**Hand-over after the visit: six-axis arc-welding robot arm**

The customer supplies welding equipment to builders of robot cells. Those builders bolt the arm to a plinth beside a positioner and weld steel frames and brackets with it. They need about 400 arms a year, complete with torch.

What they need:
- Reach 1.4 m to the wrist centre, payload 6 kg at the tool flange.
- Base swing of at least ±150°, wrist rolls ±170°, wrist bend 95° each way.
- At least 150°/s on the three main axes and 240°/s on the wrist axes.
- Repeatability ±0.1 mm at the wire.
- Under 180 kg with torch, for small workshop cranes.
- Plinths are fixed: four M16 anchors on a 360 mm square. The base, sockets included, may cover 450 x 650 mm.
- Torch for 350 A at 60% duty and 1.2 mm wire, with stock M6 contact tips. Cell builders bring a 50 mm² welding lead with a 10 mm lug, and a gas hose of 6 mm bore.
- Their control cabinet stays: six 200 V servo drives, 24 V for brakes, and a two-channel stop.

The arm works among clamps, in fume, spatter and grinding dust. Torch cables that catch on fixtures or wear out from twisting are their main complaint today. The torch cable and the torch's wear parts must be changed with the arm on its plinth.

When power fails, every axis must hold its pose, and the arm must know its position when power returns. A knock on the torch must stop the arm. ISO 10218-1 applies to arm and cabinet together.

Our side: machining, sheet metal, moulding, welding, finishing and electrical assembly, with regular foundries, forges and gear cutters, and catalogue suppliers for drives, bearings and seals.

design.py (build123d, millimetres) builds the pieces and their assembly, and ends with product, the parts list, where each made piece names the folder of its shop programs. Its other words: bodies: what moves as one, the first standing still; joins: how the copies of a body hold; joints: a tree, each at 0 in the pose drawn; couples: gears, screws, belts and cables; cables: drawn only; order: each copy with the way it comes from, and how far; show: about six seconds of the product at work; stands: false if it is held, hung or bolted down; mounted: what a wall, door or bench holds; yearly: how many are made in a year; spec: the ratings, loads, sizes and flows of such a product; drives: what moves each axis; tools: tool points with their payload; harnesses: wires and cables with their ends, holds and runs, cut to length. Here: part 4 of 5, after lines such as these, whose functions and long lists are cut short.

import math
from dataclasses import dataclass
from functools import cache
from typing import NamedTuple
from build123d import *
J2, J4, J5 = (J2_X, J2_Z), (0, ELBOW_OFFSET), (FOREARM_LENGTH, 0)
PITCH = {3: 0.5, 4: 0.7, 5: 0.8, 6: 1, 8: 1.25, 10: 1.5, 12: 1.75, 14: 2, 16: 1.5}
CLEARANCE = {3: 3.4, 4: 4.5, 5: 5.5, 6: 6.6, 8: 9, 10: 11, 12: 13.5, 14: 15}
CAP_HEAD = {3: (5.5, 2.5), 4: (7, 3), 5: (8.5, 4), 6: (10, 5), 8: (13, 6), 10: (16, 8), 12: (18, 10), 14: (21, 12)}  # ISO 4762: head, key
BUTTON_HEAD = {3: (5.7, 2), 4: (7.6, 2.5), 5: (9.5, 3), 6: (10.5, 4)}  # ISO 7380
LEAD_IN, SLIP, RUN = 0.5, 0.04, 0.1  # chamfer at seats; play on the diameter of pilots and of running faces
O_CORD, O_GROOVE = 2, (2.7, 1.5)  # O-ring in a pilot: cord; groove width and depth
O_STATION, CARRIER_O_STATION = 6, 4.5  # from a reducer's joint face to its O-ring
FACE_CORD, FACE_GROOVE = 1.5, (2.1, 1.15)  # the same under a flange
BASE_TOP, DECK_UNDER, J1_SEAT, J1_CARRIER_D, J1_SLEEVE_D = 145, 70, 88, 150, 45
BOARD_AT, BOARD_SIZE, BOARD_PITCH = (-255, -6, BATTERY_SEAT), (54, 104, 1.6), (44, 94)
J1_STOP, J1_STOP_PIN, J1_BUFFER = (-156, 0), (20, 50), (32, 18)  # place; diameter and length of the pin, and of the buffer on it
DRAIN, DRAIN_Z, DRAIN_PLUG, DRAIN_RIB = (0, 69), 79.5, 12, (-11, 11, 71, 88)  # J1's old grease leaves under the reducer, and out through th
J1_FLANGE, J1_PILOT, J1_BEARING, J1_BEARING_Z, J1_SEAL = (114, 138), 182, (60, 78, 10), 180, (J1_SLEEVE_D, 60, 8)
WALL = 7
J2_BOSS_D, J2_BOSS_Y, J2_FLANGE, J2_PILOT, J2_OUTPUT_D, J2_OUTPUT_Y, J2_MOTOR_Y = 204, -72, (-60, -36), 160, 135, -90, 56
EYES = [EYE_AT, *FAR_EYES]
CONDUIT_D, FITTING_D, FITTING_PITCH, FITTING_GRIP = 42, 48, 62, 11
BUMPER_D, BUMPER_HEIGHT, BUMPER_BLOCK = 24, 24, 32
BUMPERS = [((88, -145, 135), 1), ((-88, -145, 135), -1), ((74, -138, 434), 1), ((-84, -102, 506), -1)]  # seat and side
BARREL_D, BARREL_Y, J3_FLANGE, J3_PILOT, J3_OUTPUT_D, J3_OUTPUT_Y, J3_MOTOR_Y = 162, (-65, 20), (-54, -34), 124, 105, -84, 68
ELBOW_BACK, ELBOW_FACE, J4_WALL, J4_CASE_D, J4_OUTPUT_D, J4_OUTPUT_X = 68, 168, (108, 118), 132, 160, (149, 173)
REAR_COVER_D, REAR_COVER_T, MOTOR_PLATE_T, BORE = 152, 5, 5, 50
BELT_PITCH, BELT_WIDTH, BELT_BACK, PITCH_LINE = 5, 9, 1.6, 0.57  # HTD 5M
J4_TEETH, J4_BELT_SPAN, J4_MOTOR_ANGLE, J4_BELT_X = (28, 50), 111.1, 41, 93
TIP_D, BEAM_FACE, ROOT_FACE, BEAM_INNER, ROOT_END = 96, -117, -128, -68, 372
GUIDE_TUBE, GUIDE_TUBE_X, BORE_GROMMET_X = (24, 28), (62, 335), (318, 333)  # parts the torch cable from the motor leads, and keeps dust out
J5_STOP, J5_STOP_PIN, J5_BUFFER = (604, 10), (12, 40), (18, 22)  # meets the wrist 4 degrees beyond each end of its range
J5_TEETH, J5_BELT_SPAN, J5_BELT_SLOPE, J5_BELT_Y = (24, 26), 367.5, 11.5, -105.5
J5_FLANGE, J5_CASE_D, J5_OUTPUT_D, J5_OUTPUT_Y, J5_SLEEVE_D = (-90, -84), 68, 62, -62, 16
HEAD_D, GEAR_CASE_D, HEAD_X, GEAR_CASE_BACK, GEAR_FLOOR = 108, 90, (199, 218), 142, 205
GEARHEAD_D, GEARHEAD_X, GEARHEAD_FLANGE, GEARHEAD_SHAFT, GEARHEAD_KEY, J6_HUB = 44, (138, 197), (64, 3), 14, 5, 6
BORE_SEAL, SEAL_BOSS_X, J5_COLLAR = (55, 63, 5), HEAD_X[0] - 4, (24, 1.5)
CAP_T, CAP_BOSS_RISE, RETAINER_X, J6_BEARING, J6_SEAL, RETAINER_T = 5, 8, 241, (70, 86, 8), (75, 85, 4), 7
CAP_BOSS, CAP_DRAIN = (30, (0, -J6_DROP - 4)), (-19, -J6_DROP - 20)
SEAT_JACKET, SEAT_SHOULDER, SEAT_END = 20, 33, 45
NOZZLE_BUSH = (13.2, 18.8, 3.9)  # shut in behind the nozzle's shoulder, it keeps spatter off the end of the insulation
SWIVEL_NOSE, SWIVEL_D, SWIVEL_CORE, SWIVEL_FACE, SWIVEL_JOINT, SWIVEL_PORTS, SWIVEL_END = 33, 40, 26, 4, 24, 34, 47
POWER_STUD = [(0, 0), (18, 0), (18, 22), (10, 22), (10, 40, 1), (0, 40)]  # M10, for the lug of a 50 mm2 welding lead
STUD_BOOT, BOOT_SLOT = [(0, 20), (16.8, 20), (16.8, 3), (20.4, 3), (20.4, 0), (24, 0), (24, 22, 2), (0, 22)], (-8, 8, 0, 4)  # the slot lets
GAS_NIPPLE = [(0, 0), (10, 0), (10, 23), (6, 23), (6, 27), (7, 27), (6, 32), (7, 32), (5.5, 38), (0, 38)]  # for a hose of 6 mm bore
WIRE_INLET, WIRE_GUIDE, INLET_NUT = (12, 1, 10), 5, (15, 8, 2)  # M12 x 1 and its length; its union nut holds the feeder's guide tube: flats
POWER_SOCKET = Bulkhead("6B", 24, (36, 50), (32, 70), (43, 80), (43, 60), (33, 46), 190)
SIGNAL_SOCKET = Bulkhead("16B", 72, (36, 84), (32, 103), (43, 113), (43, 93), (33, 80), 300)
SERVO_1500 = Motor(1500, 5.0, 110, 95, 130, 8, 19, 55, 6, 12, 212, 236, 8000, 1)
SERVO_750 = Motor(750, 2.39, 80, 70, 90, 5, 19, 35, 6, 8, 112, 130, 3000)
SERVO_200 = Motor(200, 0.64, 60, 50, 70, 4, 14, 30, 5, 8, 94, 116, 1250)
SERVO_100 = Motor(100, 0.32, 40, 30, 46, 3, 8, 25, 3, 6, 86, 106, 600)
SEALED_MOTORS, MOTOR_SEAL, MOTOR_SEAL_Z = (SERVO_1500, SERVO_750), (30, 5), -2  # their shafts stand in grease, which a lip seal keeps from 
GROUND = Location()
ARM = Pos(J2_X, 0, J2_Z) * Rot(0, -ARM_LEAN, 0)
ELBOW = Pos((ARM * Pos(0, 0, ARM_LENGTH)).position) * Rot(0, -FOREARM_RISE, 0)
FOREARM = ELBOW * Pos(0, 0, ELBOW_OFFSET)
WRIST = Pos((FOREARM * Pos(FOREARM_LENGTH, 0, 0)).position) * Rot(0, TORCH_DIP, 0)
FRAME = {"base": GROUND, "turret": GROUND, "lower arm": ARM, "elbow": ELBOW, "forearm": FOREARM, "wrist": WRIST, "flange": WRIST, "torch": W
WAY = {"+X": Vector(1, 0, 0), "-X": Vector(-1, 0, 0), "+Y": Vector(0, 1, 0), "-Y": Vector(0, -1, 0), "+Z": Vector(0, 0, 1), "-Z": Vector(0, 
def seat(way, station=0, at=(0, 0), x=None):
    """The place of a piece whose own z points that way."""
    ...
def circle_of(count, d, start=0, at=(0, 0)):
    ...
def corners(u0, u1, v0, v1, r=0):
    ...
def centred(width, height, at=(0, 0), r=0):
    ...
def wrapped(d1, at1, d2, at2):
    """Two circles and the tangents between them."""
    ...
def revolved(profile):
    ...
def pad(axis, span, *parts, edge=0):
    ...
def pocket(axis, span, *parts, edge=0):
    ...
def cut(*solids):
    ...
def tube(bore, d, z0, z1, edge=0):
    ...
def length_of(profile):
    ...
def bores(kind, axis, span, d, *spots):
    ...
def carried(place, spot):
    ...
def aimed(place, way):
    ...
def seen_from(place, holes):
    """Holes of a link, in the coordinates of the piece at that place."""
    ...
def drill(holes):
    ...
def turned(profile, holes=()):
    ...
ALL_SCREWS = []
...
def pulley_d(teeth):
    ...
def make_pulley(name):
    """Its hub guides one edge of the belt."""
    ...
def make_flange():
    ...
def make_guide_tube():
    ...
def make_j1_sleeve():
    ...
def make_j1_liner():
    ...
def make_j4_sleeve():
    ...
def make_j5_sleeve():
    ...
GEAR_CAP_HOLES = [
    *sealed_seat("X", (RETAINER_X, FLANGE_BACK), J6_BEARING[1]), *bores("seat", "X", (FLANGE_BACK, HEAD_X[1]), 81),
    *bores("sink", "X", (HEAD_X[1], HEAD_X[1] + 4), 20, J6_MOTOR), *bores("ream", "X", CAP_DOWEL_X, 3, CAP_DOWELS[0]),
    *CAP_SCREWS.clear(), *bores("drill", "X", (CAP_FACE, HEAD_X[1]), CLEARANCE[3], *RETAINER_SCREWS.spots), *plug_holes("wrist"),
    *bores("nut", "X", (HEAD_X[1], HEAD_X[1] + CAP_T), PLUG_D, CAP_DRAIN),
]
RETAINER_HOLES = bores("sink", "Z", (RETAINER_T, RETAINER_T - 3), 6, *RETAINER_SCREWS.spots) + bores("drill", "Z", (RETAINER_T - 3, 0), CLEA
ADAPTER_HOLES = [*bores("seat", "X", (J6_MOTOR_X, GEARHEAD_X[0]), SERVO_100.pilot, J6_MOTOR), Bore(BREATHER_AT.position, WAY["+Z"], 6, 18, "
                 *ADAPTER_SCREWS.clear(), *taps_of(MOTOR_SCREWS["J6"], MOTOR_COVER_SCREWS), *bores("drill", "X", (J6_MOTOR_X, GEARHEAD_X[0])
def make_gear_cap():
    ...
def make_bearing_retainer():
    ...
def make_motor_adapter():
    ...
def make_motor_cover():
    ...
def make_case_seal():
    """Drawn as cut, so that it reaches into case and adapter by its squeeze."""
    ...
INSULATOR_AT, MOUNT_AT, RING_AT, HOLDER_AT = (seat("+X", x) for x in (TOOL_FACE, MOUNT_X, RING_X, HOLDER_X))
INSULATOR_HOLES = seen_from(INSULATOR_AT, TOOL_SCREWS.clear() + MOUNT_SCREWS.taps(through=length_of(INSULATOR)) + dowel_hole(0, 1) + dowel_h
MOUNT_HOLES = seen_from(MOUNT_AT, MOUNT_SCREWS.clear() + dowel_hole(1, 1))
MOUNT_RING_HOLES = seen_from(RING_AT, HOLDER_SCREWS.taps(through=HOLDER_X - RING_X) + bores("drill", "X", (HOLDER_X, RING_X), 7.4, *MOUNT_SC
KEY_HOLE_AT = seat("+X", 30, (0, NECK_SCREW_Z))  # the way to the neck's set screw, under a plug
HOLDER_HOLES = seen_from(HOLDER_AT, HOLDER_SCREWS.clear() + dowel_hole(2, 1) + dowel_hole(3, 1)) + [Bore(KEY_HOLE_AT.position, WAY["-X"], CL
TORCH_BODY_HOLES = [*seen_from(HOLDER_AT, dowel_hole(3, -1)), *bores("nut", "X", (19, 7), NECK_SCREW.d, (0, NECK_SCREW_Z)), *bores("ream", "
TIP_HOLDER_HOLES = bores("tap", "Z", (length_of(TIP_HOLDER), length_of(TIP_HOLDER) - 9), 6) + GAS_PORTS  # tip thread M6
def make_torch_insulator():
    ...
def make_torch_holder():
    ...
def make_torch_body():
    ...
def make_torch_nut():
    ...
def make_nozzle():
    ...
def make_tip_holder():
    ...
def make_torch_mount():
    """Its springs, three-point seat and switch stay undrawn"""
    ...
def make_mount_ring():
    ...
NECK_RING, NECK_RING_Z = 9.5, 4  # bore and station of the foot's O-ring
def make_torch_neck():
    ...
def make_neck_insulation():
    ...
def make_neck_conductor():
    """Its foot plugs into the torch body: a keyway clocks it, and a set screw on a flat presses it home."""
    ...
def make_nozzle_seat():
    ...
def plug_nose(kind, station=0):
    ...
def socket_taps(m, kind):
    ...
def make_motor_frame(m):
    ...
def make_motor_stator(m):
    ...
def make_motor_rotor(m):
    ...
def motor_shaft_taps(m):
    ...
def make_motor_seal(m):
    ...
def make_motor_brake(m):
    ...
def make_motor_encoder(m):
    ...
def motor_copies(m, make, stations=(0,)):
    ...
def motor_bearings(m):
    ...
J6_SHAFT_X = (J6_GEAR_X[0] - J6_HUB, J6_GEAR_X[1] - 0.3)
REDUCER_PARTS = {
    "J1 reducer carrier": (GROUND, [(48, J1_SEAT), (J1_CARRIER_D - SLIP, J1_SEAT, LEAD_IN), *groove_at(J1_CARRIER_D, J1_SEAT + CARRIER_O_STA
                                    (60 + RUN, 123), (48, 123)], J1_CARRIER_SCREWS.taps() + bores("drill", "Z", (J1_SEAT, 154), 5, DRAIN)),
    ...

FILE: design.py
def make_reducer_part(name):
    place, profile, holes = REDUCER_PARTS[name]
    with BuildPart() as part:
        add(revolved(profile))
        if name in ("J4 reducer input", "J5 reducer input"):  # flat for the pulley's set screw
            pocket("Z", (profile[0][1], profile[2][1]), corners(PULLEY[name[:2]][1] / 2 - SHAFT_FLAT, 40, -10, 10))
        if name == "J6 gearhead output":
            pad("Z", J6_SHAFT_X, corners(3, keyway_top(GEARHEAD_SHAFT, GEARHEAD_KEY) - 0.1, -GEARHEAD_KEY / 2, GEARHEAD_KEY / 2))
        drill(seen_from(place, holes))
    return part.part


def reducer(link, name):
    return link * REDUCER_PARTS[name][0] * make_reducer_part(name)


J6_INPUT_TAPS = bores("nut", "X", (-8, -3), 3, (0, 14))


def make_input_gear(axis, sleeve_d, gear_d, end):
    """Comes with the reducer, and sits keyed and screwed on the motor's shaft."""
    m = MOTOR[axis]
    with BuildPart() as gear:
        add(revolved([(m.shaft, 4), (sleeve_d, 4), (sleeve_d, m.reach + 4, 1), (gear_d - 3, m.reach + 4), (gear_d - 3, end - 10), (gear_d, end - 10), (gear_d, end, 1),
                      (0, end), (0, m.reach), (m.shaft, m.reach)]))
        cut_keyway(m.shaft, m.key, (4, m.reach))
        drill(J6_INPUT_TAPS if axis == "J6" else seen_from(MOTOR_AT[axis], INPUT_GEAR_SCREWS[axis].clear()))
    return gear.part


# ================================================================ bought: small parts
@cache
def make_screw(standard, d, length):
    with BuildPart() as screw:
        add(revolved([(0, 0), (d, 0), (d, -length, 0.4), (0, -length)]))
        if standard == "ISO4762":
            (head, key), top = CAP_HEAD[d], d
            add(revolved([(0, 0), (head, 0), (head, top, d / 10), (0, top)]))
        elif standard == "ISO7380":
            (head, key), top = BUTTON_HEAD[d], 0.55 * d
            add(revolved([(0, 0), (head, 0), (head, 0.15 * top), (0.85 * head, 0.55 * top), (0.5 * head, top), (0, top)]))
        else:
            key, top = d / 2, 0
        pocket("Z", (top - 0.45 * d, top), circle_of(6, key / math.cos(math.pi / 6)))
    return screw.part

def screws(piece):
    return [FRAME[s.link] * s.face * Pos(*spot[:2], s.grip) * make_screw(s.standard, s.d, s.length) for s in ALL_SCREWS if s.piece == piece for spot in s.spots]


def make_ring(bore, d, width):
    return turned(tube(bore, d, 0, width))


def make_lip_seal(bore, d, width):
    """As sold: the rim is larger than its seat, the lip smaller than its shaft. Its open side, +z, faces the grease."""
    return turned([(bore + 1, 0), (d + 0.2, 0), (d + 0.2, width), (d - 3, width), (d - 3, 1.5), (bore + 3, 1.5), (bore + 3, width - 1), (bore - 0.6, width - 1)])


def make_o_ring(pilot):
    with BuildPart() as ring:
        Torus(pilot / 2 - O_GROOVE[1] + O_CORD / 2, O_CORD / 2)
    return ring.part


def make_face_ring(pilot):
    with BuildPart() as ring:
        Torus((pilot + FACE_CORD) / 2, FACE_CORD / 2)
    return ring.part


def make_belt(teeth, span):
    """Drawn as its back, which lies on the pulleys' tips."""
    with BuildPart() as belt:
        pad("Z", (-BELT_WIDTH / 2, BELT_WIDTH / 2), wrapped(pulley_d(teeth[1]) + 2 * BELT_BACK, (0, 0), pulley_d(teeth[0]) + 2 * BELT_BACK, (span, 0)))
        pocket("Z", (-BELT_WIDTH / 2, BELT_WIDTH / 2), wrapped(pulley_d(teeth[1]), (0, 0), pulley_d(teeth[0]), (span, 0)))
    return belt.part


@cache
def make_bumper():
    return turned([(0, -10), (8, -10), (8, 0), (BUMPER_D, 0), (BUMPER_D, BUMPER_HEIGHT, 2), (0, BUMPER_HEIGHT)])


@cache
def make_lifting_eye():
    """DIN 580 M10."""
    with BuildPart() as eye:
        add(revolved([(0, -17), (10, -17), (10, 0), (25, 0), (25, 3), (14, 7), (0, 7)]))
        with Locations(Pos(0, 0, 23.5) * Rot(90, 0, 0)):
            Torus(17.5, 5)
    return eye.part


@cache
def make_socket(socket):
    """Its single lever, which swings over a long side, is left off"""
    with BuildPart() as housing:
        pad("Z", (0, 4), centred(*socket.flange, r=3))
        pad("Z", (4, 29), centred(*socket.body, r=4))
        pad("Z", (-16, 0), centred(*socket.insert, r=3))
        pocket("Z", (14, 29), centred(*[size - 8 for size in socket.body], r=2))
        drill(bores("drill", "Z", (4, 0), CLEARANCE[4], *centred(*socket.pitch)))
    return housing.part


FITTING_TAPS = seen_from(TURRET_FITTING, FITTING_SCREWS["turret"].taps(through=10))


@cache
def make_conduit_fitting():
    with BuildPart() as fitting:
        pad("Z", (-10, 0), (FITTING_D + 4, (0, 0)), centred(FITTING_PITCH + 10, 14, r=5))
        pad("Z", (0, WALL + 1), (FITTING_D, (0, 0)))
        drill(bores("sink", "Z", (WALL + 1, -5), CONDUIT_D) + bores("drill", "Z", (-10, -5), FITTING_GRIP) + FITTING_TAPS)
    return fitting.part


HOLDER_TAPS = seen_from(ARM_HOLDER, ARM_HOLDER_SCREWS.taps())


def make_conduit_holder():
    with BuildPart() as holder:
        pad("Y", (-9, 9), corners(-18, 18, 0, HOLDER_RISE - 8), (CONDUIT_D + 8, (0, HOLDER_RISE)))
        pocket("Y", (-9, 9), (CONDUIT_D, (0, HOLDER_RISE)))
        drill(HOLDER_TAPS)
    return holder.part


def clip_centre(d):
    return -d / 2 - CLIP_TAB, d / 2 + CLIP_T


@cache
def make_clip(d):
    with BuildPart() as clip:
        pad("X", (-CLIP_WIDTH / 2, CLIP_WIDTH / 2), corners(clip_centre(d)[0] - 1, 6, 0, CLIP_T), (d + 2 * CLIP_T - 0.2, clip_centre(d)))
        pocket("X", (-CLIP_WIDTH / 2, CLIP_WIDTH / 2), (d, clip_centre(d)))
        drill(bores("drill", "Z", (0, CLIP_T), CLEARANCE[4]))
    return clip.part


def clips(size):
    return [FRAME[link] * place * make_clip(d) for link, d, place in CLIPS.values() if d == size]


@cache
def make_gland():
    with BuildPart() as gland:
        add(revolved([(0, -8), (GLAND_THREAD, -8), (GLAND_THREAD, 6), (19, 6), (19, 20, 3), (0, 20)]))
        pad("Z", (0, 4), circle_of(6, 22))
        drill(bores("drill", "Z", (-8, 20), CLIP_SIZES["Clip"]))
    return gland.part


def make_bore_grommet():
    return turned(tube(GUIDE_TUBE[1] - 0.4, BORE + 7.5, *BORE_GROMMET_X, 2))


def make_breather():
    return turned([(0, -8), (6, -8), (6, 0), (13, 0), (13, 10, 1), (0, 10)])


def make_collar_plug():
    with BuildPart() as plug:
        add(revolved([(0, -CAP_T), (PLUG_D, -CAP_T, 0.6), (PLUG_D, 0), (16, 0), (16, 5, 0.5), (0, 5)]))
        pocket("Z", (1.5, 5), circle_of(6, 5 / math.cos(math.pi / 6)))
    return plug.part


def make_pin(d, length):
    return turned(tube(0, d, 0, length, d / 10))


@cache
def make_blanking_plug():
    return turned([(0, -6), (CLEARANCE[6] + 0.5, -6, 0.8), (CLEARANCE[6] + 0.5, 0), (10, 0), (10, 1.5), (0, 1.5)])


POWER_STUD_AT, GAS_NIPPLE_AT = seat("-Y", 0, (0, SWIVEL_PORTS)), seat("-X", 0, (0, SWIVEL_PORTS))
LUG_SEAT, STUD_WASHER = POWER_STUD_AT * Pos(0, 0, POWER_STUD[2][1]), (10.5, 20, 2)  # ISO 7089


def swivel_inlet_body():
    d, pitch, length = WIRE_INLET
    with BuildPart() as inlet:
        add(revolved([(0, SWIVEL_JOINT), (SWIVEL_CORE, SWIVEL_JOINT), (SWIVEL_CORE, SWIVEL_END - 3), (d, SWIVEL_END - 3), (d, SWIVEL_END + length, pitch), (0, SWIVEL_END + length)]))
        add([POWER_STUD_AT * revolved(POWER_STUD), GAS_NIPPLE_AT * revolved(GAS_NIPPLE)])
    return inlet.part


def make_swivel_inlet():
    """The coupling's fixed conductor: current comes in at its stud, gas at its nipple, and the wire along its axis, through a gas seal."""
    wire_way = bores("drill", "Z", (SWIVEL_JOINT, SWIVEL_END + WIRE_INLET[2]), 1.5) + bores("blind", "Z", (SWIVEL_END + WIRE_INLET[2], SWIVEL_END + 2), WIRE_GUIDE)
    gas_way = bores("drill", "Z", (SWIVEL_JOINT, SWIVEL_PORTS + 4), 6) + bores("drill", "X", (-length_of(GAS_NIPPLE), 0), 3.5, (0, SWIVEL_PORTS))
    return machined(swivel_inlet_body(), wire_way + gas_way)


def make_swivel_housing():
    """Insulates the coupling. Its nose carries the end of the guide tube."""
    with BuildPart() as housing:
        add(revolved([(GUIDE_TUBE[1] + 0.5, -7, 0.5), (SWIVEL_NOSE, -7, 0.5), (SWIVEL_NOSE, 0), (62, 0), (62, 3), (SWIVEL_D, 3), (SWIVEL_D, SWIVEL_END, 1), (0, SWIVEL_END),
                      (0, SWIVEL_JOINT), (SWIVEL_CORE + RUN, SWIVEL_JOINT), (SWIVEL_CORE + RUN, 2), (GUIDE_TUBE[1] + 0.5, 2)]))
        cut(swivel_inlet_body())
        drill(seen_from(SWIVEL_AT, SWIVEL_SCREWS.clear()))
    return housing.part


def make_inlet_nut():
    flats, length, cap = INLET_NUT
    return plate("Z", (-length, cap), circle_of(6, flats / math.cos(math.pi / 6)), bores("nut", "Z", (-length, 0), WIRE_INLET[0]) + bores("drill", "Z", (0, cap), WIRE_GUIDE))


def make_stud_boot():
    """As sold: it is stretched over the corners of the nut."""
    with BuildPart() as boot:
        add(revolved(STUD_BOOT))
        pocket("X", (0, 15), corners(*BOOT_SLOT))
    return boot.part


def make_stud_nut():
    """ISO 4032 M10."""
    return plate("Z", (0, 8.4), circle_of(6, 16 / math.cos(math.pi / 6)), bores("nut", "Z", (0, 8.4), 10))


def make_swivel_spindle():
    """The torch cable plugs in here and turns it, so that neither J4 nor J6 twists the cable. Its end face runs on the inlet's."""
    return turned(tube(6, SWIVEL_CORE, SWIVEL_FACE, SWIVEL_JOINT))


def make_contact_tip():
    return turned([(1.3, -7), (6, -7), (6, 0), (8, 0), (8, TIP_LENGTH - 6), (5, TIP_LENGTH), (1.3, TIP_LENGTH)])


def make_angle_plug(kind):
    with BuildPart() as plug:
        pad("X", (0, PLUG_HEIGHT), centred(*ANGLE_PLUGS[kind][:2], r=2))
        pad("X", (-PLUG_NOSE, 0), plug_nose(kind))
        drill(seen_from(socket_place("J2", kind), PLUG_SCREWS[kind].clear()))
    return plug.part


DOWELS = [seat("+X", x - 5, spot) for x, spot in [(HEAD_X[1], spot) for spot in CAP_DOWELS] + TORCH_DOWELS] + [NECK_KEY_AT]
J1_STOP_AT, J5_STOP_AT = seat("+Z", BASE_TOP, J1_STOP), seat("+Y", BEAM_INNER, J5_STOP)

if __name__ == "__main__":
    saddle, clamp_plate, dowel = make_saddle(), make_clamp_plate(), make_pin(3, 10)
    in_recess = Pos(0, 0, FACE_GROOVE[1] / 2)
    assembly = Compound(children=[
        GROUND * make_base(),  # Base-1
        GROUND * make_connector_lid(),  # Connector lid-1
        GROUND * make_battery_cover(),  # Battery cover-1
        J1_STOP_AT * Pos(0, 0, J1_BUFFER[1] - J1_STOP_PIN[1]) * make_pin(*J1_STOP_PIN),  # J1 stop pin-1
        J1_STOP_AT * make_ring(J1_STOP_PIN[0] - 0.4, *J1_BUFFER),  # J1 buffer-1
        DRAIN_AT * Pos(0, 0, -1) * make_screw("ISO4026", DRAIN_PLUG, DRAIN_PLUG),  # Drain plug-1
        GROUND * make_gasket("Lid gasket"),  # Lid gasket-1
        GROUND * make_gasket("Battery gasket"),  # Battery gasket-1
        GROUND * make_gasket("Hood gasket"),  # Hood gasket-1
        GROUND * make_gasket("Side gasket"),  # Side gasket-1
        GROUND * make_gasket("End gasket"),  # End gasket-1
        ELBOW * make_gasket("Elbow gasket"),  # Elbow gasket-1
        ELBOW * make_gasket("Rear gasket"),  # Rear gasket-1
        FOREARM * make_gasket("Belt gasket"),  # Belt gasket-1
        FOREARM * make_gasket("Root gasket"),  # Root gasket-1
        WRIST * make_gasket("Wrist gasket"),  # Wrist gasket-1
        WRIST * make_gasket("Motor gasket"),  # Motor gasket-1
        WRIST * make_case_seal(),  # Case seal-1
        Pos(BOARD_AT) * make_battery_board(),  # Battery board-1
        EARTH_SCREW.face * make_ring(*LOCK_WASHER),  # Earth lock washer-1
        SOCKETS[POWER_SOCKET] * make_socket(POWER_SOCKET),  # Power socket-1
        SOCKETS[SIGNAL_SOCKET] * make_socket(SIGNAL_SOCKET),  # Signal socket-1
        J1_SLEEVE_AT * make_j1_sleeve(),  # J1 sleeve-1
        J1_SLEEVE_AT * make_j1_liner(),  # J1 liner-1
        GROUND * make_coil_tray(),  # Coil tray-1
        Pos(0, 0, DECK_UNDER) * in_recess * make_face_ring(J1_SLEEVE_D),  # J1 sleeve O-ring-1
        reducer(GROUND, "J1 reducer carrier"),  # J1 reducer carrier-1
        reducer(GROUND, "J1 reducer case"),  # J1 reducer case-1
        reducer(GROUND, "J1 reducer input"),  # J1 reducer input-1
        Pos(0, 0, J1_SEAT + CARRIER_O_STATION) * make_o_ring(J1_CARRIER_D),  # J1 carrier O-ring-1
        Pos(0, 0, J1_FLANGE[1] + O_STATION) * make_o_ring(J1_PILOT),  # J1 case O-ring-1
        CENTRE_GEAR_AT * make_centre_gear(),  # Centre gear-1
        Pos(0, 0, J1_BEARING_Z) * make_ring(J1_BEARING[0], 69 - RUN, J1_BEARING[2]),  # J1 bearing inner ring-1
        Pos(0, 0, J1_BEARING_Z) * make_ring(69, *J1_BEARING[1:]),  # J1 bearing outer ring-1
        seat("-Z", J1_BEARING_Z + J1_BEARING[2] + 1 + J1_SEAL[2]) * make_lip_seal(*J1_SEAL),  # J1 lip seal-1
        J1_PINION_AT * make_j1_pinion(),  # J1 pinion-1
        *[FRAME[MOTOR_LINK[axis]] * MOTOR_AT[axis] * in_recess * make_face_ring(SERVO_750.pilot) for axis in ("J1", "J3")],  # Motor O-ring
        GROUND * make_turret(),  # Turret-1
        GROUND * make_motor_hood(),  # Motor hood-1
        GROUND * make_side_cover(),  # Side cover-1
        GROUND * make_end_plate(),  # End plate-1
        GROUND * make_saddle_pad(),  # Saddle pad-1
        TURRET_BRACKET_AT * make_turret_bracket(),  # Turret bracket-1

        TONGUE_AT * make_cable_tongue(),  # Cable tongue-1
        *[Pos(spot) * Rot(0, 0, 90) * make_lifting_eye() for spot in EYES],  # Lifting eye
        reducer(GROUND, "J2 reducer case"),  # J2 reducer case-1
        reducer(ARM, "J2 reducer output"),  # J2 reducer output-1
        MOTOR_AT["J2"] * make_input_gear("J2", 34, 21, 138),  # J2 reducer input-1
        J2_AXIS * Pos(0, 0, J2_FLANGE[1] + O_STATION) * make_o_ring(J2_PILOT),  # J2 case O-ring-1
        J2_AXIS * Pos(0, 0, J2_OUTPUT_Y + O_STATION) * make_o_ring(J2_OUTPUT_D),  # J2 output O-ring-1
        MOTOR_AT["J2"] * in_recess * make_face_ring(SERVO_1500.pilot),  # J2 motor O-ring-1
        ARM * make_lower_arm(),  # Lower arm-1
        *[ARM * Plane(spot, z_dir=(side, 0, 0)).location * make_bumper() for spot, side in BUMPERS],  # Bumper
        *[ARM * place * clamp_plate for place in CLAMP_PLATES],  # Clamp plate
        *[FRAME[link] * place * saddle for link, place in SADDLES],  # Saddle
        reducer(ELBOW, "J3 reducer case"),  # J3 reducer case-1
        reducer(ARM, "J3 reducer output"),  # J3 reducer output-1
        ELBOW * MOTOR_AT["J3"] * make_input_gear("J3", 30, 17, 145),  # J3 reducer input-1
        ELBOW * ALONG_Y * Pos(0, 0, J3_FLANGE[1] + O_STATION) * make_o_ring(J3_PILOT),  # J3 case O-ring-1
        ELBOW * ALONG_Y * Pos(0, 0, J3_OUTPUT_Y + O_STATION) * make_o_ring(J3_OUTPUT_D),  # J3 output O-ring-1
        ELBOW * make_elbow(),  # Elbow housing-1
        ELBOW * make_elbow_lid(),  # Elbow lid-1
        ELBOW * make_rear_cover(),  # Rear cover-1
        ELBOW * make_feeder_bracket(),  # Feeder bracket-1
        ELBOW * SWIVEL_AT * make_swivel_housing(),  # Swivel housing-1
        ELBOW * SWIVEL_AT * make_swivel_spindle(),  # Swivel spindle-1
        ELBOW * SWIVEL_AT * make_swivel_inlet(),  # Swivel inlet-1
        ELBOW * SWIVEL_AT * Pos(0, 0, SWIVEL_END + WIRE_INLET[2]) * make_inlet_nut(),  # Inlet nut-1
        ELBOW * SWIVEL_AT * LUG_SEAT * make_ring(*STUD_WASHER),  # Stud washer-1
        ELBOW * SWIVEL_AT * LUG_SEAT * Pos(0, 0, STUD_WASHER[2]) * make_stud_nut(),  # Stud nut-1
        ELBOW * SWIVEL_AT * LUG_SEAT * make_stud_boot(),  # Stud boot-1
        reducer(ELBOW, "J4 reducer case"),  # J4 reducer case-1
        reducer(FOREARM, "J4 reducer output"),  # J4 reducer output-1
        reducer(ELBOW, "J4 reducer input"),  # J4 reducer input-1
        ELBOW * MOTOR_AT["J4"] * make_motor_plate("J4"),  # J4 motor plate-1
        ELBOW * PULLEY_AT["J4 motor"] * make_pulley("J4 motor"),  # J4 motor pulley-1
        ELBOW * PULLEY_AT["J4"] * make_pulley("J4"),  # J4 pulley-1
        ELBOW * seat("+X", J4_BELT_X, J4, J4_BELT_WAY) * make_belt(J4_TEETH, J4_BELT_SPAN),  # J4 belt-1
        FOREARM * seat("-X", J4_OUTPUT_X[1] + SLEEVE_FLANGE[1]) * make_j4_sleeve(),  # J4 sleeve-1
        FOREARM * make_forearm(),  # Forearm-1
        *[FOREARM * place * make_blanking_plug() for place in BLANKS],  # Blanking plug
        FOREARM * ALONG_X * make_guide_tube(),  # Guide tube-1
        FOREARM * ALONG_X * make_bore_grommet(),  # Bore grommet-1
        FOREARM * make_pulley_guard(),  # Pulley guard-1
        FOREARM * J5_STOP_AT * Pos(0, 0, J5_BUFFER[1] - J5_STOP_PIN[1]) * make_pin(*J5_STOP_PIN),  # J5 stop pin-1
        FOREARM * J5_STOP_AT * make_ring(J5_STOP_PIN[0] - 0.4, *J5_BUFFER),  # J5 buffer-1
        FOREARM * make_belt_cover(),  # Belt cover-1
        FOREARM * make_root_cover(),  # Root cover-1
        reducer(FOREARM, "J5 reducer case"),  # J5 reducer case-1
        reducer(WRIST, "J5 reducer output"),  # J5 reducer output-1
        reducer(FOREARM, "J5 reducer input"),  # J5 reducer input-1
        FOREARM * MOTOR_AT["J5"] * make_motor_plate("J5"),  # J5 motor plate-1
        FOREARM * PULLEY_AT["J5 motor"] * make_pulley("J5 motor"),  # J5 motor pulley-1
        FOREARM * BELT_FLANGE_SCREWS.face * make_belt_flange(),  # Belt flange-1
        FOREARM * PULLEY_AT["J5"] * make_pulley("J5"),  # J5 pulley-1
        FOREARM * seat("+Y", J5_BELT_Y, J5, J5_BELT_WAY) * make_belt(J5_TEETH, J5_BELT_SPAN),  # J5 belt-1
        WRIST * seat("-Y", J5_OUTPUT_Y + 10) * make_j5_sleeve(),  # J5 sleeve-1
        WRIST * make_wrist(),  # Wrist body-1
        WRIST * make_wrist_cover(),  # Wrist cover-1
        WRIST * make_motor_adapter(),  # Motor adapter-1
        WRIST * BREATHER_AT * make_breather(),  # Breather-1
        WRIST * make_motor_cover(),  # Motor cover-1
        reducer(WRIST, "J6 gearhead"),  # J6 gearhead-1
        reducer(WRIST, "J6 gearhead output"),  # J6 gearhead output-1
        WRIST * MOTOR_AT["J6"] * make_input_gear("J6", 16, 8, 50),  # J6 gearhead input-1
        WRIST * J6_PINION_AT * make_j6_pinion(),  # J6 pinion-1
        WRIST * J6_PINION_SCREW.face * make_ring(4.3, 18, J6_PINION_SCREW.grip),  # Pinion washer-1
        WRIST * RING_GEAR_AT * make_ring_gear(),  # Ring gear-1
        WRIST * make_gear_cap(),  # Gear cap-1
        WRIST * seat("+X", HEAD_X[1] + CAP_T, CAP_DRAIN) * make_collar_plug(),  # Collar plug-1
        *[WRIST * place * dowel for place in DOWELS],  # Dowel
        WRIST * FLANGE_AT * make_ring(J6_BEARING[0], 78 - RUN, J6_BEARING[2]),  # J6 bearing inner ring-1
        WRIST * FLANGE_AT * make_ring(78, *J6_BEARING[1:]),  # J6 bearing outer ring-1
        WRIST * seat("+X", RETAINER_X) * make_bearing_retainer(),  # Bearing retainer-1
        WRIST * seat("-X", RETAINER_X) * in_recess * make_face_ring(J6_BEARING[1]),  # Retainer O-ring-1
        WRIST * seat("-X", RETAINER_X + 2 + J6_SEAL[2]) * make_lip_seal(*J6_SEAL),  # J6 lip seal-1
        WRIST * seat("+X", GEAR_FLOOR - BORE_SEAL[2]) * make_lip_seal(*BORE_SEAL),  # Bore lip seal-1
        WRIST * FLANGE_AT * make_flange(),  # Flange-1
        WRIST * INSULATOR_AT * make_torch_insulator(),  # Torch insulator-1
        WRIST * MOUNT_AT * make_torch_mount(),  # Torch mount-1
        WRIST * RING_AT * make_mount_ring(),  # Mount ring-1
        WRIST * HOLDER_AT * make_torch_holder(),  # Torch holder-1
        WRIST * HOLDER_AT * KEY_HOLE_AT * make_blanking_plug(),  # Blanking plug-6
        WRIST * HOLDER_AT * make_torch_body(),  # Torch body-1
        WRIST * seat("+X", NUT_X) * make_torch_nut(),  # Torch nut-1
        WRIST * Pos(NECK_X, 0, 0) * make_torch_neck(),  # Torch neck-1
        WRIST * Pos(NECK_X, 0, 0) * make_neck_insulation(),  # Neck insulation-1
        WRIST * Pos(NECK_X, 0, 0) * make_neck_conductor(),  # Neck conductor-1
        WRIST * seat("+X", NECK_X + NECK_RING_Z) * make_face_ring(NECK_RING),  # Neck O-ring-1
        WRIST * NOZZLE_SEAT_AT * make_nozzle_seat(),  # Nozzle seat-1
        WRIST * NOZZLE_BUSH_AT * make_ring(*NOZZLE_BUSH),  # Nozzle bush-1
        WRIST * TIP_HOLDER_AT * make_tip_holder(),  # Tip holder-1
        WRIST * TIP_AT * make_contact_tip(),  # Contact tip-1
        WRIST * NOZZLE_AT * make_nozzle(),  # Nozzle-1
        *[place * make_conduit_fitting() for place in (TURRET_FITTING, ELBOW * ELBOW_FITTING)],  # Conduit fitting
        ARM * ARM_HOLDER * make_conduit_holder(),  # Conduit holder-1
        *[FRAME[link] * place * make_gland() for link, place in GLANDS.items()],  # Gland
        *clips(CLIP_SIZES["Large clip"]),  # Large clip
        *clips(CLIP_SIZES["Clip"]),  # Clip
        *clips(CLIP_SIZES["Small clip"]),  # Small clip
        socket_place("J2", "power") * make_angle_plug("power"),  # Power plug-1
        socket_place("J2", "encoder") * make_angle_plug("encoder"),  # Encoder plug-1
        *[FRAME[link] * place * Pos(0, 0, -1) * make_screw("ISO4026", PLUG_D, PLUG_LENGTH) for link, place, depth in PLUGS],  # Grease plug
        *motor_copies(SERVO_1500, make_motor_frame),  # Servo 1500 W frame
        *motor_copies(SERVO_1500, make_motor_stator),  # Servo 1500 W stator
        *motor_copies(SERVO_1500, make_motor_rotor),  # Servo 1500 W rotor
        *motor_bearings(SERVO_1500),  # Servo 1500 W bearing
        *motor_copies(SERVO_1500, make_motor_seal, [MOTOR_SEAL_Z]),  # Servo 1500 W seal
        *motor_copies(SERVO_1500, make_motor_brake),  # Servo 1500 W brake
        *motor_copies(SERVO_1500, make_motor_encoder),  # Servo 1500 W encoder
        *motor_copies(SERVO_750, make_motor_frame),  # Servo 750 W frame
        *motor_copies(SERVO_750, make_motor_stator),  # Servo 750 W stator
        *motor_copies(SERVO_750, make_motor_rotor),  # Servo 750 W rotor
        *motor_bearings(SERVO_750),  # Servo 750 W bearing
        *motor_copies(SERVO_750, make_motor_seal, [MOTOR_SEAL_Z]),  # Servo 750 W seal
        *motor_copies(SERVO_750, make_motor_brake),  # Servo 750 W brake
        *motor_copies(SERVO_750, make_motor_encoder),  # Servo 750 W encoder
        *motor_copies(SERVO_200, make_motor_frame),  # Servo 200 W frame
        *motor_copies(SERVO_200, make_motor_stator),  # Servo 200 W stator
        *motor_copies(SERVO_200, make_motor_rotor),  # Servo 200 W rotor
        *motor_bearings(SERVO_200),  # Servo 200 W bearing
        *motor_copies(SERVO_200, make_motor_brake),  # Servo 200 W brake
        *motor_copies(SERVO_200, make_motor_encoder),  # Servo 200 W encoder
        *motor_copies(SERVO_100, make_motor_frame),  # Servo 100 W frame
        *motor_copies(SERVO_100, make_motor_stator),  # Servo 100 W stator
        *motor_copies(SERVO_100, make_motor_rotor),  # Servo 100 W rotor
        *motor_bearings(SERVO_100),  # Servo 100 W bearing
        *motor_copies(SERVO_100, make_motor_brake),  # Servo 100 W brake
        *motor_copies(SERVO_100, make_motor_encoder),  # Servo 100 W encoder
        *screws("Set screw M3x4"),  # Set screw M3x4
        *screws("Set screw M4x8"),  # Set screw M4x8
        *screws("Set screw M6x10"),  # Set screw M6x10
        *screws("Screw M3x6"),  # Screw M3x6
        *screws("Screw M3x8"),  # Screw M3x8
        *screws("Screw M3x10"),  # Screw M3x10
        *screws("Screw M3x12"),  # Screw M3x12
        *screws("Screw M3x14"),  # Screw M3x14
        *screws("Screw M3x25"),  # Screw M3x25
        *screws("Screw M3x35"),  # Screw M3x35
        *screws("Screw M4x10"),  # Screw M4x10
        *screws("Screw M4x12"),  # Screw M4x12
        *screws("Screw M4x16"),  # Screw M4x16
        *screws("Screw M4x20"),  # Screw M4x20
        *screws("Screw M4x25"),  # Screw M4x25
        *screws("Screw M4x35"),  # Screw M4x35
        *screws("Screw M4x40"),  # Screw M4x40
        *screws("Screw M5x10"),  # Screw M5x10
        *screws("Screw M5x12"),  # Screw M5x12
        *screws("Screw M5x18"),  # Screw M5x18
        *screws("Screw M5x20"),  # Screw M5x20
        *screws("Screw M5x35"),  # Screw M5x35
        *screws("Screw M5x45"),  # Screw M5x45
        *screws("Screw M6x20"),  # Screw M6x20
        *screws("Screw M6x35"),  # Screw M6x35
        *screws("Screw M8x25"),  # Screw M8x25
        *screws("Screw M8x40"),  # Screw M8x40
        *screws("Screw M10x25"),  # Screw M10x25
        *screws("Screw M10x35"),  # Screw M10x35
        *screws("Screw M10x45"),  # Screw M10x45
        *screws("Screw M14x35"),  # Screw M14x35
        *screws("Button screw M4x6"),  # Button screw M4x6
        *screws("Button screw M4x8"),  # Button screw M4x8
        *screws("Button screw M4x10"),  # Button screw M4x10
        *screws("Button screw M4x12"),  # Button screw M4x12
        *screws("Button screw M4x16"),  # Button screw M4x16
        *screws("Button screw M5x10"),  # Button screw M5x10
        *screws("Button screw M5x12"),  # Button screw M5x12
        *screws("Button screw M5x14"),  # Button screw M5x14
        *screws("Button screw M5x25"),  # Button screw M5x25
    ])


# ================================================================ pieces
ORANGE, BLACK, IRON, ALLOY, BAR, GEAR_STEEL, SHEET = "#e4582a paint", "#1d1f20 paint", "ductile iron", "aluminium A356", "aluminium 6061-T6", "case-hardening steel 16MnCr5", "mild steel S235"


def thread(male, d, pitch, start, end):
    return {"male": male, "d": d, "pitch": pitch, "from": tuple(start), "to": tuple(end)}


def tapped(holes):
    return [thread(False, h.d, PITCH[h.d], h.at, h.at + h.along * h.depth) for h in holes if h.kind in ("tap", "nut")]


def bought(name, grams, finish="steel", material="steel", threads=()):
    return {"bought": name, "grams": grams, "finish": finish, "material": material, "threads": list(threads)}


# Threads of the torch: outside or not, diameter, pitch, span.
TORCH_THREADS = {
    "Torch body": [(True, 24, 1.5, (78, 59)), (True, 14, 1, (0, 11))], "Torch nut": [(False, 24, 1.5, (0, 22))],
    "Nozzle": [(False, 20, 1, (3, 14))], "Tip holder": [(True, 10, 1, (0, 12))],
}
# The foundry's A356 comes in the T6 temper, yielding at about 185 MPa; the reducers' case screws reach two diameters or more into it.
MADE = {
    (IRON, ORANGE): ["Base", "Lower arm"],
    (ALLOY, ORANGE): ["Turret", "Elbow housing", "Forearm", "Wrist body", "Connector lid", "Battery cover", "Motor hood", "Elbow lid", "Belt cover", "Root cover", "Wrist cover"],
    (SHEET, ORANGE): ["Side cover", "End plate", "Turret bracket", "Clamp plate", "Feeder bracket", "Saddle", "Saddle pad", "Cable tongue"],
    (SHEET, "zinc steel"): ["J4 motor plate", "J5 motor plate", "Belt flange", "Pulley guard"],
    (BAR, ORANGE): ["Rear cover", "Motor adapter", "Gear cap", "Bearing retainer"],
    (BAR, "aluminium"): ["J4 motor pulley", "J4 pulley", "J5 motor pulley", "J5 pulley"],
    (GEAR_STEEL, "steel"): ["J1 pinion"],
    ("alloy steel 42CrMo4", "steel"): ["Centre gear", "J6 pinion", "Ring gear"],  # tempered to 30 HRC as sold: no quench moves the finished teeth
    ("steel C45", "blackened steel"): ["J1 sleeve", "Flange"],
    ("acetal (POM)", "white plastic"): ["J4 sleeve", "J5 sleeve", "Guide tube", "J1 liner", "Coil tray"],
    ("rubber NBR", "black rubber"): list(GASKETS),
    ("foam", "black rubber"): ["Case seal"],  # closed-cell
    ("phenolic laminate", "#1d1f20 plastic"): ["Torch insulator", "Torch holder", "Torch nut"],
    ("PC-ABS V0", "#1d1f20 plastic"): ["Motor cover"],
    ("brass C360", "brass"): ["Torch body", "Tip holder"],
    ("copper", "chrome"): ["Nozzle"],
    ("FR4", "green plastic"): ["Battery board"],
}
pieces = {name: {"folder": name.lower().replace(" ", "_"), "material": material, "finish": finish} for (material, finish), names in MADE.items() for name in names}
for name, cuts in TORCH_THREADS.items():
    pieces[name]["threads"] = [thread(male, d, pitch, (0, 0, a), (0, 0, b)) for male, d, pitch, (a, b) in cuts]
pieces["Tip holder"]["threads"] += tapped(TIP_HOLDER_HOLES)

MOTOR_SHARES = {"frame": 0.35, "stator": 0.28, "rotor": 0.13, "bearing": 0.01, "brake": 0.16, "encoder": 0.06}  # of the motor's mass
for m, paint in ((SERVO_1500, "#8b9092 paint"), (SERVO_750, ORANGE), (SERVO_200, ORANGE), (SERVO_100, BLACK)):
    name = f"AC servo motor 200 V {m.watts} W {m.torque} Nm, frame {m.frame}, with 24 V brake and 17-bit absolute encoder"
    if m in SEALED_MOTORS:
        name += ", shaft with oil seal"
        pieces[f"Servo {m.watts} W seal"] = bought(name, 4, "black rubber", "rubber NBR")
    for part, share in MOTOR_SHARES.items():
        pieces[f"Servo {m.watts} W {part}"] = bought(
            name, round(m.grams * share), {"frame": paint, "encoder": paint, "stator": "copper"}.get(part, "steel"),
            threads=tapped({"rotor": motor_shaft_taps(m), "frame": socket_taps(m, "power"), "encoder": socket_taps(m, "encoder")}.get(part, [])))
# Each reducer is drawn as its rigid parts, without teeth, rollers and shaft seals
REDUCERS = {
    "hollow cycloidal reducer size 50C with main bearings": {"J1 reducer carrier": 7900, "J1 reducer case": 6000, "J1 reducer input": 700},
    "cycloidal reducer size 40E with main bearings and open crank bores, 153:1": {"J2 reducer case": 3000, "J2 reducer output": 6000, "J2 reducer input": 400},
    "cycloidal reducer size 20E with main bearings and open crank bores, 141:1": {"J3 reducer case": 1500, "J3 reducer output": 3200, "J3 reducer input": 250},
    "hollow strain wave reducer with crossed-roller bearing, made to order with bore 56, 50:1": {"J4 reducer case": 1400, "J4 reducer output": 1300, "J4 reducer input": 600},
    "hollow strain wave reducer size 17 with crossed-roller bearing, 120:1": {"J5 reducer case": 350, "J5 reducer output": 330, "J5 reducer input": 130},
    "precision planetary gearbox frame 44, 40:1, backlash under 3 arcmin": {"J6 gearhead": 320, "J6 gearhead output": 190, "J6 gearhead input": 40},
}
for name, parts in REDUCERS.items():
    for part, grams in parts.items():
        place, profile, holes = REDUCER_PARTS.get(part, (GROUND, [], []))
        pieces[part] = bought(name, grams, threads=tapped(seen_from(place, holes)))
pieces["J6 gearhead input"]["threads"] = tapped(J6_INPUT_TAPS)
for name, pilot in {"J1 carrier": J1_CARRIER_D, "J1 case": J1_PILOT, "J2 case": J2_PILOT, "J2 output": J2_OUTPUT_D, "J3 case": J3_PILOT, "J3 output": J3_OUTPUT_D}.items():
    pieces[f"{name} O-ring"] = {"bought": f"ORING {pilot - 2 * O_GROOVE[1]:g}x{O_CORD}", "material": "rubber NBR"}
for name, pilot in {"J1 sleeve": J1_SLEEVE_D, "Motor": SERVO_750.pilot, "J2 motor": SERVO_1500.pilot, "Retainer": J6_BEARING[1], "Neck": NECK_RING}.items():
    pieces[f"{name} O-ring"] = {"bought": f"ORING {pilot}x{FACE_CORD}", "material": "rubber NBR"}

pieces |= {s.piece: {"bought": f"{s.standard} M{s.d}x{s.length}", "finish": "blackened steel"} for s in ALL_SCREWS}
for s in ALL_SCREWS:  # heads that show are painted with the arm; hidden screws of the same size take that colour too
    if s.standard == "ISO7380" or s in (J2_HUB_SCREWS, J3_HUB_SCREWS, FEEDER_SCREWS, CAP_SCREWS):
        pieces[s.piece]["finish"] = ORANGE
pieces |= {name: bought(f"P-clip {d} mm, polyamide", d / 4, "black plastic", "PA6") for name, d in CLIP_SIZES.items()}
SWIVEL = "insulated rotary torch coupling 350 A for wire, gas and current, with two signal tracks"
CRASH_MOUNT = "hollow sprung crash mount for robot torches: gives at 12 N m, and its 24 V switch opens at 1.5 degrees"
SWAN_NECK = "insulated, keyed swan neck 22 degrees, 350 A, gas-cooled"
for name, socket in {"Power socket": POWER_SOCKET, "Signal socket": SIGNAL_SOCKET}.items():
    pieces[name] = bought(f"heavy-duty bulkhead socket size {socket.size}, single lever, with crimp insert {socket.poles} DD, {socket.poles} poles and PE, 250 V 10 A",
                          socket.grams, "grey paint", "aluminium")
pieces |= {
    "J1 bearing inner ring": bought("ball bearing 6812 C3, 60 x 78 x 10", 45), "J1 bearing outer ring": bought("ball bearing 6812 C3, 60 x 78 x 10", 60),
    "J6 bearing inner ring": bought("crossed-roller bearing 70 x 86 x 8", 45), "J6 bearing outer ring": bought("crossed-roller bearing 70 x 86 x 8", 55),
    "J1 lip seal": bought("radial lip seal 45 x 60 x 8", 18, "black rubber", "rubber NBR"), "J6 lip seal": bought("radial lip seal 75 x 85 x 4", 9, "black rubber", "rubber NBR"),
    "J4 belt": bought("toothed belt HTD 420-5M-9", 16, "black rubber", "rubber CR"), "J5 belt": bought("toothed belt HTD 860-5M-9", 32, "black rubber", "rubber CR"),
    "Lifting eye": bought("eye bolt DIN 580 M10", 110, "zinc steel", threads=[thread(True, 10, PITCH[10], (0, 0, 0), (0, 0, -17))]),
    "Bumper": bought("polyurethane stop buffer 24 x 24 with M8 stud", 22, "#f0601e plastic", "TPU", [thread(True, 8, PITCH[8], (0, 0, 0), (0, 0, -10))]),
    "Swivel housing": bought(SWIVEL, 120, "black plastic", "PA6"), "Swivel spindle": bought(SWIVEL, 85, "brass", "brass"),
    "Swivel inlet": bought(SWIVEL, 140, "brass", "brass", [thread(True, 10, PITCH[10], LUG_SEAT.position, carried(POWER_STUD_AT, (0, 0, length_of(POWER_STUD)))),
                                                           thread(True, *WIRE_INLET[:2], (0, 0, SWIVEL_END), (0, 0, SWIVEL_END + WIRE_INLET[2]))]),
    "Inlet nut": bought("insulating union nut M12 x 1 for a 5 mm wire guide tube", 1, "black plastic", "PA6", [thread(False, *WIRE_INLET[:2], (0, 0, -INLET_NUT[1]), (0, 0, 0))]),
    "Stud boot": bought("insulating terminal boot for an M10 stud and a 50 mm2 lug", 5, "black rubber", "rubber EPDM"),
    "Stud washer": {"bought": "ISO7089 M10"}, "Stud nut": {"bought": "ISO4032 M10"},
    "Torch mount": bought(CRASH_MOUNT, 400, BLACK, "aluminium"), "Mount ring": bought(CRASH_MOUNT, 200, "aluminium", "aluminium", tapped(MOUNT_RING_HOLES)),
    "Torch neck": bought(SWAN_NECK, 60, "chrome", "stainless steel 304"), "Neck insulation": bought(SWAN_NECK, 18, "white plastic", "PTFE"),
    "Neck conductor": bought(SWAN_NECK, 220, "copper", "copper", [thread(False, 10, 1, *[carried(NECK_END, (0, 0, z)) for z in (SEAT_END - 3.5, SEAT_END - 16)])]),
    "Nozzle seat": bought(SWAN_NECK, 90, "chrome", "brass", [thread(True, 20, 1, (0, 0, SEAT_END), (0, 0, SEAT_SHOULDER + 1))]),
    "Nozzle bush": bought("ceramic spatter ring for a 350 A torch", 2, "white", "ceramic"),
    "Contact tip": bought("contact tip M6 for 1.2 mm wire", 10, "copper", "copper", [thread(True, 6, PITCH[6], (0, 0, 0), (0, 0, -7))]),
    "Conduit fitting": bought("split flange fitting for a 42 mm protective hose, with strain-relief insert", 30, "black plastic", "PA6", tapped(FITTING_TAPS)),
    "Conduit holder": bought("clamp for a 42 mm protective hose", 25, "black plastic", "PA6", tapped(HOLDER_TAPS)),
    "Gland": bought("cable gland M16 x 1.5, IP68", 8, "black plastic", "PA6", [thread(True, GLAND_THREAD, PITCH[GLAND_THREAD], (0, 0, 0), (0, 0, -8))]),
    "Bore grommet": bought("pipe sealing bush 28 x 54 x 15", 30, "black rubber", "rubber NBR"),
    "Bore lip seal": bought("radial lip seal 55 x 63 x 5", 7, "black rubber", "rubber NBR"),
    "Breather": bought("breather plug M6", 2, "black plastic", "PA6", [thread(True, 6, PITCH[6], (0, 0, 0), (0, 0, -8))]),
    "Power plug": bought("low angled servo power plug, keyed, 6 poles, 250 V 9 A", 16, "black plastic", "PA6"),
    "Encoder plug": bought("low angled servo encoder plug, keyed, 7 poles", 8, "black plastic", "PA6"),
    "J1 buffer": bought("polyurethane buffer tube 20 x 32 x 18", 11, "#f0601e plastic", "TPU"), "J1 stop pin": {"bought": "ISO2338 20x50"},
    "J5 buffer": bought("polyurethane buffer tube 12 x 18 x 22", 4, "#f0601e plastic", "TPU"), "J5 stop pin": {"bought": "ISO2338 12x40"},
    "Drain plug": {"bought": f"ISO4026 M{DRAIN_PLUG}x{DRAIN_PLUG}", "finish": ORANGE},
    "Collar plug": bought("screw plug M8 x 5 with sealing collar", 9, ORANGE, threads=[thread(True, PLUG_D, PITCH[PLUG_D], (0, 0, 0), (0, 0, -CAP_T))]),
    "Blanking plug": bought("blanking plug for a 6.6 mm hole", 0.4, "black rubber", "rubber NBR"),
    "Earth lock washer": bought("serrated lock washer DIN 6798 A 5.3", 0.3, "zinc steel"),
    "Pinion washer": bought("shaft end washer 4.3 x 18 x 1.5", 2),
    "Grease plug": bought("hexagon socket taper plug DIN 906 M8 x 1", 2, ORANGE, threads=[thread(True, PLUG_D, PLUG_PITCH, (0, 0, 0), (0, 0, -PLUG_LENGTH))]),
    "Dowel": {"bought": "ISO2338 3x10"},
}

# ================================================================ order of assembly; each step also says which body takes the copies
bodies = {link: [] for link in FRAME if link not in ("J2 input", "J3 input")}


def moved(link, way, travel):
    return {"from": tuple(aimed(FRAME[link], WAY.get(way, way))), "travel": travel}


def put(link, copies, way=None, travel=100):
    copies = [copies] if isinstance(copies, str) else copies
    bodies[link] += [name for name in copies if name[0] != "@"]
    return {"put": copies} | (moved(link, way, travel) if way else {})


def put_unit(parts, way=None, travel=100):
    """The parts of one bought unit, each with its body."""
    steps = [put(link, name, way, travel) for name, link in parts.items()]
    return steps[0] | {"put": list(parts)}


def put_along(link, copy, place, *moves):
    return put(link, copy) | {"path": [tuple(aimed(FRAME[link] * place, move)) for move in moves]}


def fasten(*patterns):
    return [put(s.link, s.copies, s.up, s.length + s.sink + 5) for s in patterns]


def motor(axis):
    m = MOTOR[axis]
    number = [other for other in MOTOR if MOTOR[other] is m].index(axis) + 1
    parts = [*MOTOR_SHARES, "seal"] if m in SEALED_MOTORS else MOTOR_SHARES
    return {f"Servo {m.watts} W {part}-{k}": f"{axis} rotor" if part == "rotor" else MOTOR_LINK[axis]
            for part in parts for k in ((2 * number - 1, 2 * number) if part == "bearing" else (number,))}


def motor_part(axis, part):
    return next(name for name in motor(axis) if part in name)


def clip_copy(name):
    alike = [other for other in CLIPS if CLIPS[other][1] == CLIPS[name][1]]
    return next(f"{piece}-{alike.index(name) + 1}" for piece, d in CLIP_SIZES.items() if d == CLIPS[name][1])


def screw_on(copy, *patterns, travel=40):
    return [put(patterns[0].link, copy, patterns[0].up, travel), *fasten(*patterns)]


def shut(copy, gasket, *patterns, travel=40):
    return [put(patterns[0].link, f"{gasket}-1", GASKETS[gasket][0], travel), *screw_on(copy, *patterns, travel=travel)]


def group(name, *steps):
    return {"group": name, "steps": list(steps)}


BLANKING_PLUGS = [f"Blanking plug-{k + 1}" for k in range(len(BLANKS))]
TIP_WAY = aimed(NECK_END, WAY["+Z"])
order = [
    put("base", "Base-1"), put("base", "J1 stop pin-1", "+Z"), put("base", "J1 buffer-1", "+Z"), put("base", "Drain plug-1", "+Y", 20),
    # The reducer's input comes loose with it, and stands on the press's anvil while its bearing goes on.
    group("J1 input", put("J1 input", "J1 reducer input-1"), *screw_on("Centre gear-1", CENTRE_GEAR_SCREWS),
          put_unit({"J1 bearing outer ring-1": "turret", "J1 bearing inner ring-1": "J1 input"}, "+Z")),
    group("J1 reducer", put_unit({"J1 reducer carrier-1": "base", "J1 reducer case-1": "turret"}),
          put("base", "J1 carrier O-ring-1", "-Z"), put("turret", "J1 case O-ring-1", "+Z"), put("J1 input", "@J1 input", "+Z")),
    group("turret", put("turret", "Turret-1"), put("turret", "J1 lip seal-1", "-Z"), *screw_on("@J1 reducer", J1_CASE_SCREWS, travel=100)),
    put("turret", "@turret", "+Z"), *fasten(J1_CARRIER_SCREWS),
    group("J1 sleeve", put("base", "J1 sleeve-1"), put("base", "J1 sleeve O-ring-1", "+Z", 150)), *screw_on("@J1 sleeve", J1_SLEEVE_SCREWS, travel=220),
    put("base", "J1 liner-1", "+Z", 250),
    group("J1 motor", put_unit(motor("J1")), put("turret", "Motor O-ring-1", "-Z"), *screw_on("J1 pinion-1", J1_PINION_SCREW)),
    *screw_on("@J1 motor", MOTOR_SCREWS["J1"], travel=200),
    group("J2 reducer", put_unit({"J2 reducer case-1": "turret", "J2 reducer output-1": "lower arm"}),
          put("turret", "J2 case O-ring-1", "+Y"), put("lower arm", "J2 output O-ring-1", "-Y")), *screw_on("@J2 reducer", J2_CASE_SCREWS, travel=200),
    group("J2 motor", put_unit(motor("J2")), put("turret", "J2 motor O-ring-1", "-Y"), put("J2 rotor", "J2 reducer input-1", "-Y"), *fasten(INPUT_GEAR_SCREWS["J2"])),
    *screw_on("@J2 motor", MOTOR_SCREWS["J2"], travel=200),
    group("lower arm", put("lower arm", "Lower arm-1"), put_along("lower arm", "Conduit holder-1", GROUND, (0, -2, 0), (0, 0, -150), (0, 0, -90), (0, -120, 0)), *fasten(ARM_HOLDER_SCREWS),
          put("lower arm", ["Bumper-1", "Bumper-3"], "+X"), put("lower arm", ["Bumper-2", "Bumper-4"], "-X"),
          *screw_on("Clamp plate-1", CLAMP_PLATE_SCREWS[0]), *screw_on("Clamp plate-2", CLAMP_PLATE_SCREWS[1])),
    *screw_on("@lower arm", J2_HUB_SCREWS, travel=200),
    group("J3 reducer", put_unit({"J3 reducer case-1": "elbow", "J3 reducer output-1": "lower arm"}),
          put("elbow", "J3 case O-ring-1", "+Y"), put("lower arm", "J3 output O-ring-1", "-Y")),
    group("J3 motor", put_unit(motor("J3")), put("elbow", "Motor O-ring-2", "-Y"), put("J3 rotor", "J3 reducer input-1", "-Y"), *fasten(INPUT_GEAR_SCREWS["J3"])),
    group("J4 reducer", put_unit({"J4 reducer case-1": "elbow", "J4 reducer output-1": "forearm", "J4 reducer input-1": "J4 input"}),
          put("J4 input", "J4 pulley-1", "-X"), *fasten(PULLEY_SCREWS["J4"])),
    group("J4 motor", put_unit(motor("J4")), put("elbow", "J4 motor plate-1", "+X"), *fasten(MOTOR_SCREWS["J4"]),
          put("J4 rotor", "J4 motor pulley-1", "+X"), *fasten(PULLEY_SCREWS["J4 motor"])),
    group("J5 reducer", put_unit({"J5 reducer case-1": "forearm", "J5 reducer output-1": "wrist", "J5 reducer input-1": "J5 input"}),
          put("J5 input", "J5 pulley-1", "-Y"), *fasten(PULLEY_SCREWS["J5"])),
    group("J5 motor", put_unit(motor("J5")), put("forearm", "J5 motor plate-1", "-Y"), *fasten(MOTOR_SCREWS["J5"]),
          put("J5 rotor", "J5 motor pulley-1", "-Y"), *fasten(PULLEY_SCREWS["J5 motor"])),
    group("forearm", put("forearm", "Forearm-1"), put("forearm", BLANKING_PLUGS, "-Y"), put("forearm", "J4 sleeve-1", "-X"), *screw_on("@J4 reducer", J4_OUTPUT_SCREWS, travel=120),
          *screw_on("@J5 reducer", J5_CASE_SCREWS, travel=80), *screw_on("@J5 motor", J5_PLATE_SCREWS, travel=170),
          put("forearm", "J5 belt-1") | {"in_place": "threaded"},  # endless: one end of its loop is pushed through under the bridge
          *screw_on("Belt flange-1", BELT_FLANGE_SCREWS), *screw_on("Pulley guard-1", GUARD_SCREW), put("forearm", "J5 stop pin-1", "+Y"), put("forearm", "J5 buffer-1", "+Y"),
          put("forearm", "Bore grommet-1", "+X", 420), put("forearm", "Guide tube-1", "+X", 300)),
    group("elbow", put("elbow", "Elbow housing-1"), *screw_on("@J3 reducer", J3_CASE_SCREWS, travel=160), *screw_on("@J3 motor", MOTOR_SCREWS["J3"], travel=200),
          *screw_on("Feeder bracket-1", FEEDER_SCREWS)),
    put("elbow", "@elbow", "+Y"), *fasten(J3_HUB_SCREWS),
    put("forearm", "@forearm", "+X"), *fasten(J4_CASE_SCREWS),
    put("elbow", "J4 belt-1") | {"in_place": "threaded"},  # endless: it is folded in through the rear opening, and led onto the motor's pulley and tensioned through it
    *screw_on("@J4 motor", J4_PLATE_SCREWS, travel=60), *shut("Rear cover-1", "Rear gasket", REAR_COVER_SCREWS),
    group("J6 gearhead", put_unit({"J6 gearhead-1": "wrist", "J6 gearhead output-1": "J6 input"})),
    group("J6 motor", put_unit(motor("J6")), put("J6 rotor", "J6 gearhead input-1", "+X"), *fasten(INPUT_GEAR_SCREWS["J6"])),
    group("J6 head", put("wrist", "Gear cap-1"), put_unit({"J6 bearing outer ring-1": "wrist", "J6 bearing inner ring-1": "flange"}, "+X"),
          put("flange", "Ring gear-1", "-X"), *screw_on("Flange-1", RING_GEAR_SCREWS)),
    # A draw cord for J6's leads is laid through duct and port before the gearhead goes in.
    group("wrist", put("wrist", "Wrist body-1"), put("wrist", "J5 sleeve-1", "-Y"), put("wrist", "Bore lip seal-1", "+X"), *screw_on("@J6 gearhead", GEARHEAD_SCREWS, travel=100),
          put("J6 input", "J6 pinion-1", "+X"), *screw_on("Pinion washer-1", J6_PINION_SCREW), put("wrist", ["Dowel-1", "Dowel-2"], "+X"),
          *screw_on("@J6 head", CAP_SCREWS), put("wrist", "Retainer O-ring-1", "+X"), *screw_on("Bearing retainer-1", RETAINER_SCREWS), put("wrist", "J6 lip seal-1", "+X"),
          put("wrist", "Case seal-1", "-X", 20), *screw_on("Motor adapter-1", ADAPTER_SCREWS), *screw_on("@J6 motor", MOTOR_SCREWS["J6"], travel=70),
          put("wrist", "Breather-1", "-Z", 20), put("wrist", "Collar plug-1", "+X", 20)),
    *screw_on("@wrist", J5_OUTPUT_SCREWS, travel=100),
    *[put(link, f"Grease plug-{k + 1}", aimed(place, WAY["+Z"]), 20) for k, (link, place, depth) in enumerate(PLUGS)],
    put_along("turret", "Conduit fitting-1", TURRET_FITTING, (0, 0, -22), (-100, 0, 0)), *fasten(FITTING_SCREWS["turret"]),
    put_along("elbow", "Conduit fitting-2", ELBOW_FITTING, (0, 0, -14), (0, 100, 0)), *fasten(FITTING_SCREWS["elbow"]),
    put("turret", "Gland-1", "+Y", 20), put("elbow", "Gland-2", "+Y", 20), *screw_on("Power plug-1", PLUG_SCREWS["power"]), *screw_on("Encoder plug-1", PLUG_SCREWS["encoder"]),
    *[step for name in CLIPS for step in screw_on(clip_copy(name), CLIP_SCREWS[name], travel=150)],
    *screw_on("Earth lock washer-1", EARTH_SCREW), *screw_on("Battery board-1", BOARD_SCREWS),
    group("connector lid", put("base", "Connector lid-1"), *screw_on("Power socket-1", SOCKET_SCREWS[0]), *screw_on("Signal socket-1", SOCKET_SCREWS[1])),

    *screw_on("Coil tray-1", TRAY_SCREWS),
    *shut("@connector lid", "Lid gasket", LID_SCREWS), *shut("Battery cover-1", "Battery gasket", BATTERY_SCREWS), *shut("Motor hood-1", "Hood gasket", HOOD_SCREWS, travel=120),
    *shut("Side cover-1", "Side gasket", SIDE_COVER_SCREWS), *shut("End plate-1", "End gasket", END_PLATE_SCREWS),
    *screw_on("Turret bracket-1", TURRET_BRACKET_SCREWS), *screw_on("Cable tongue-1", TONGUE_SCREWS),
    put("turret", [f"Lifting eye-{k + 1}" for k in range(len(EYES))], "+Z", 40), *shut("Elbow lid-1", "Elbow gasket", ELBOW_LID_SCREWS),
    put_along("wrist", "Wrist gasket-1", GROUND, (0, -2, 0), (12, 0, 0), (0, -100, 0)),
    put_along("wrist", "Wrist cover-1", GROUND, (0, -2, 0), (12, 0, 0), (0, -100, 0)), *fasten(WRIST_COVER_SCREWS),
    *shut("Motor cover-1", "Motor gasket", MOTOR_COVER_SCREWS, travel=120),
    put("forearm", "Belt gasket-1", "-Y"), put("forearm", "Belt cover-1", "-Y"), *fasten(BELT_COVER_SCREWS),
    *shut("Root cover-1", "Root gasket", ROOT_COVER_SCREWS, ROOT_COVER_TIP_SCREWS),
    put("turret", "Saddle pad-1", "-Y", 40), *[step for k, pattern in enumerate(SADDLE_SCREWS) for step in screw_on(f"Saddle-{k + 1}", pattern)],
    put("flange", "Dowel-3", "+X"), *screw_on("Torch insulator-1", TOOL_SCREWS),
    group("crash mount", put_unit({"Torch mount-1": "flange", "Mount ring-1": "torch"}), put("flange", "Dowel-4", "-X"), put("torch", "Dowel-5", "+X")),
    *screw_on("@crash mount", MOUNT_SCREWS), put_unit({"Swivel housing-1": "elbow", "Swivel inlet-1": "elbow", "Swivel spindle-1": "swivel"}, "-X", 40),
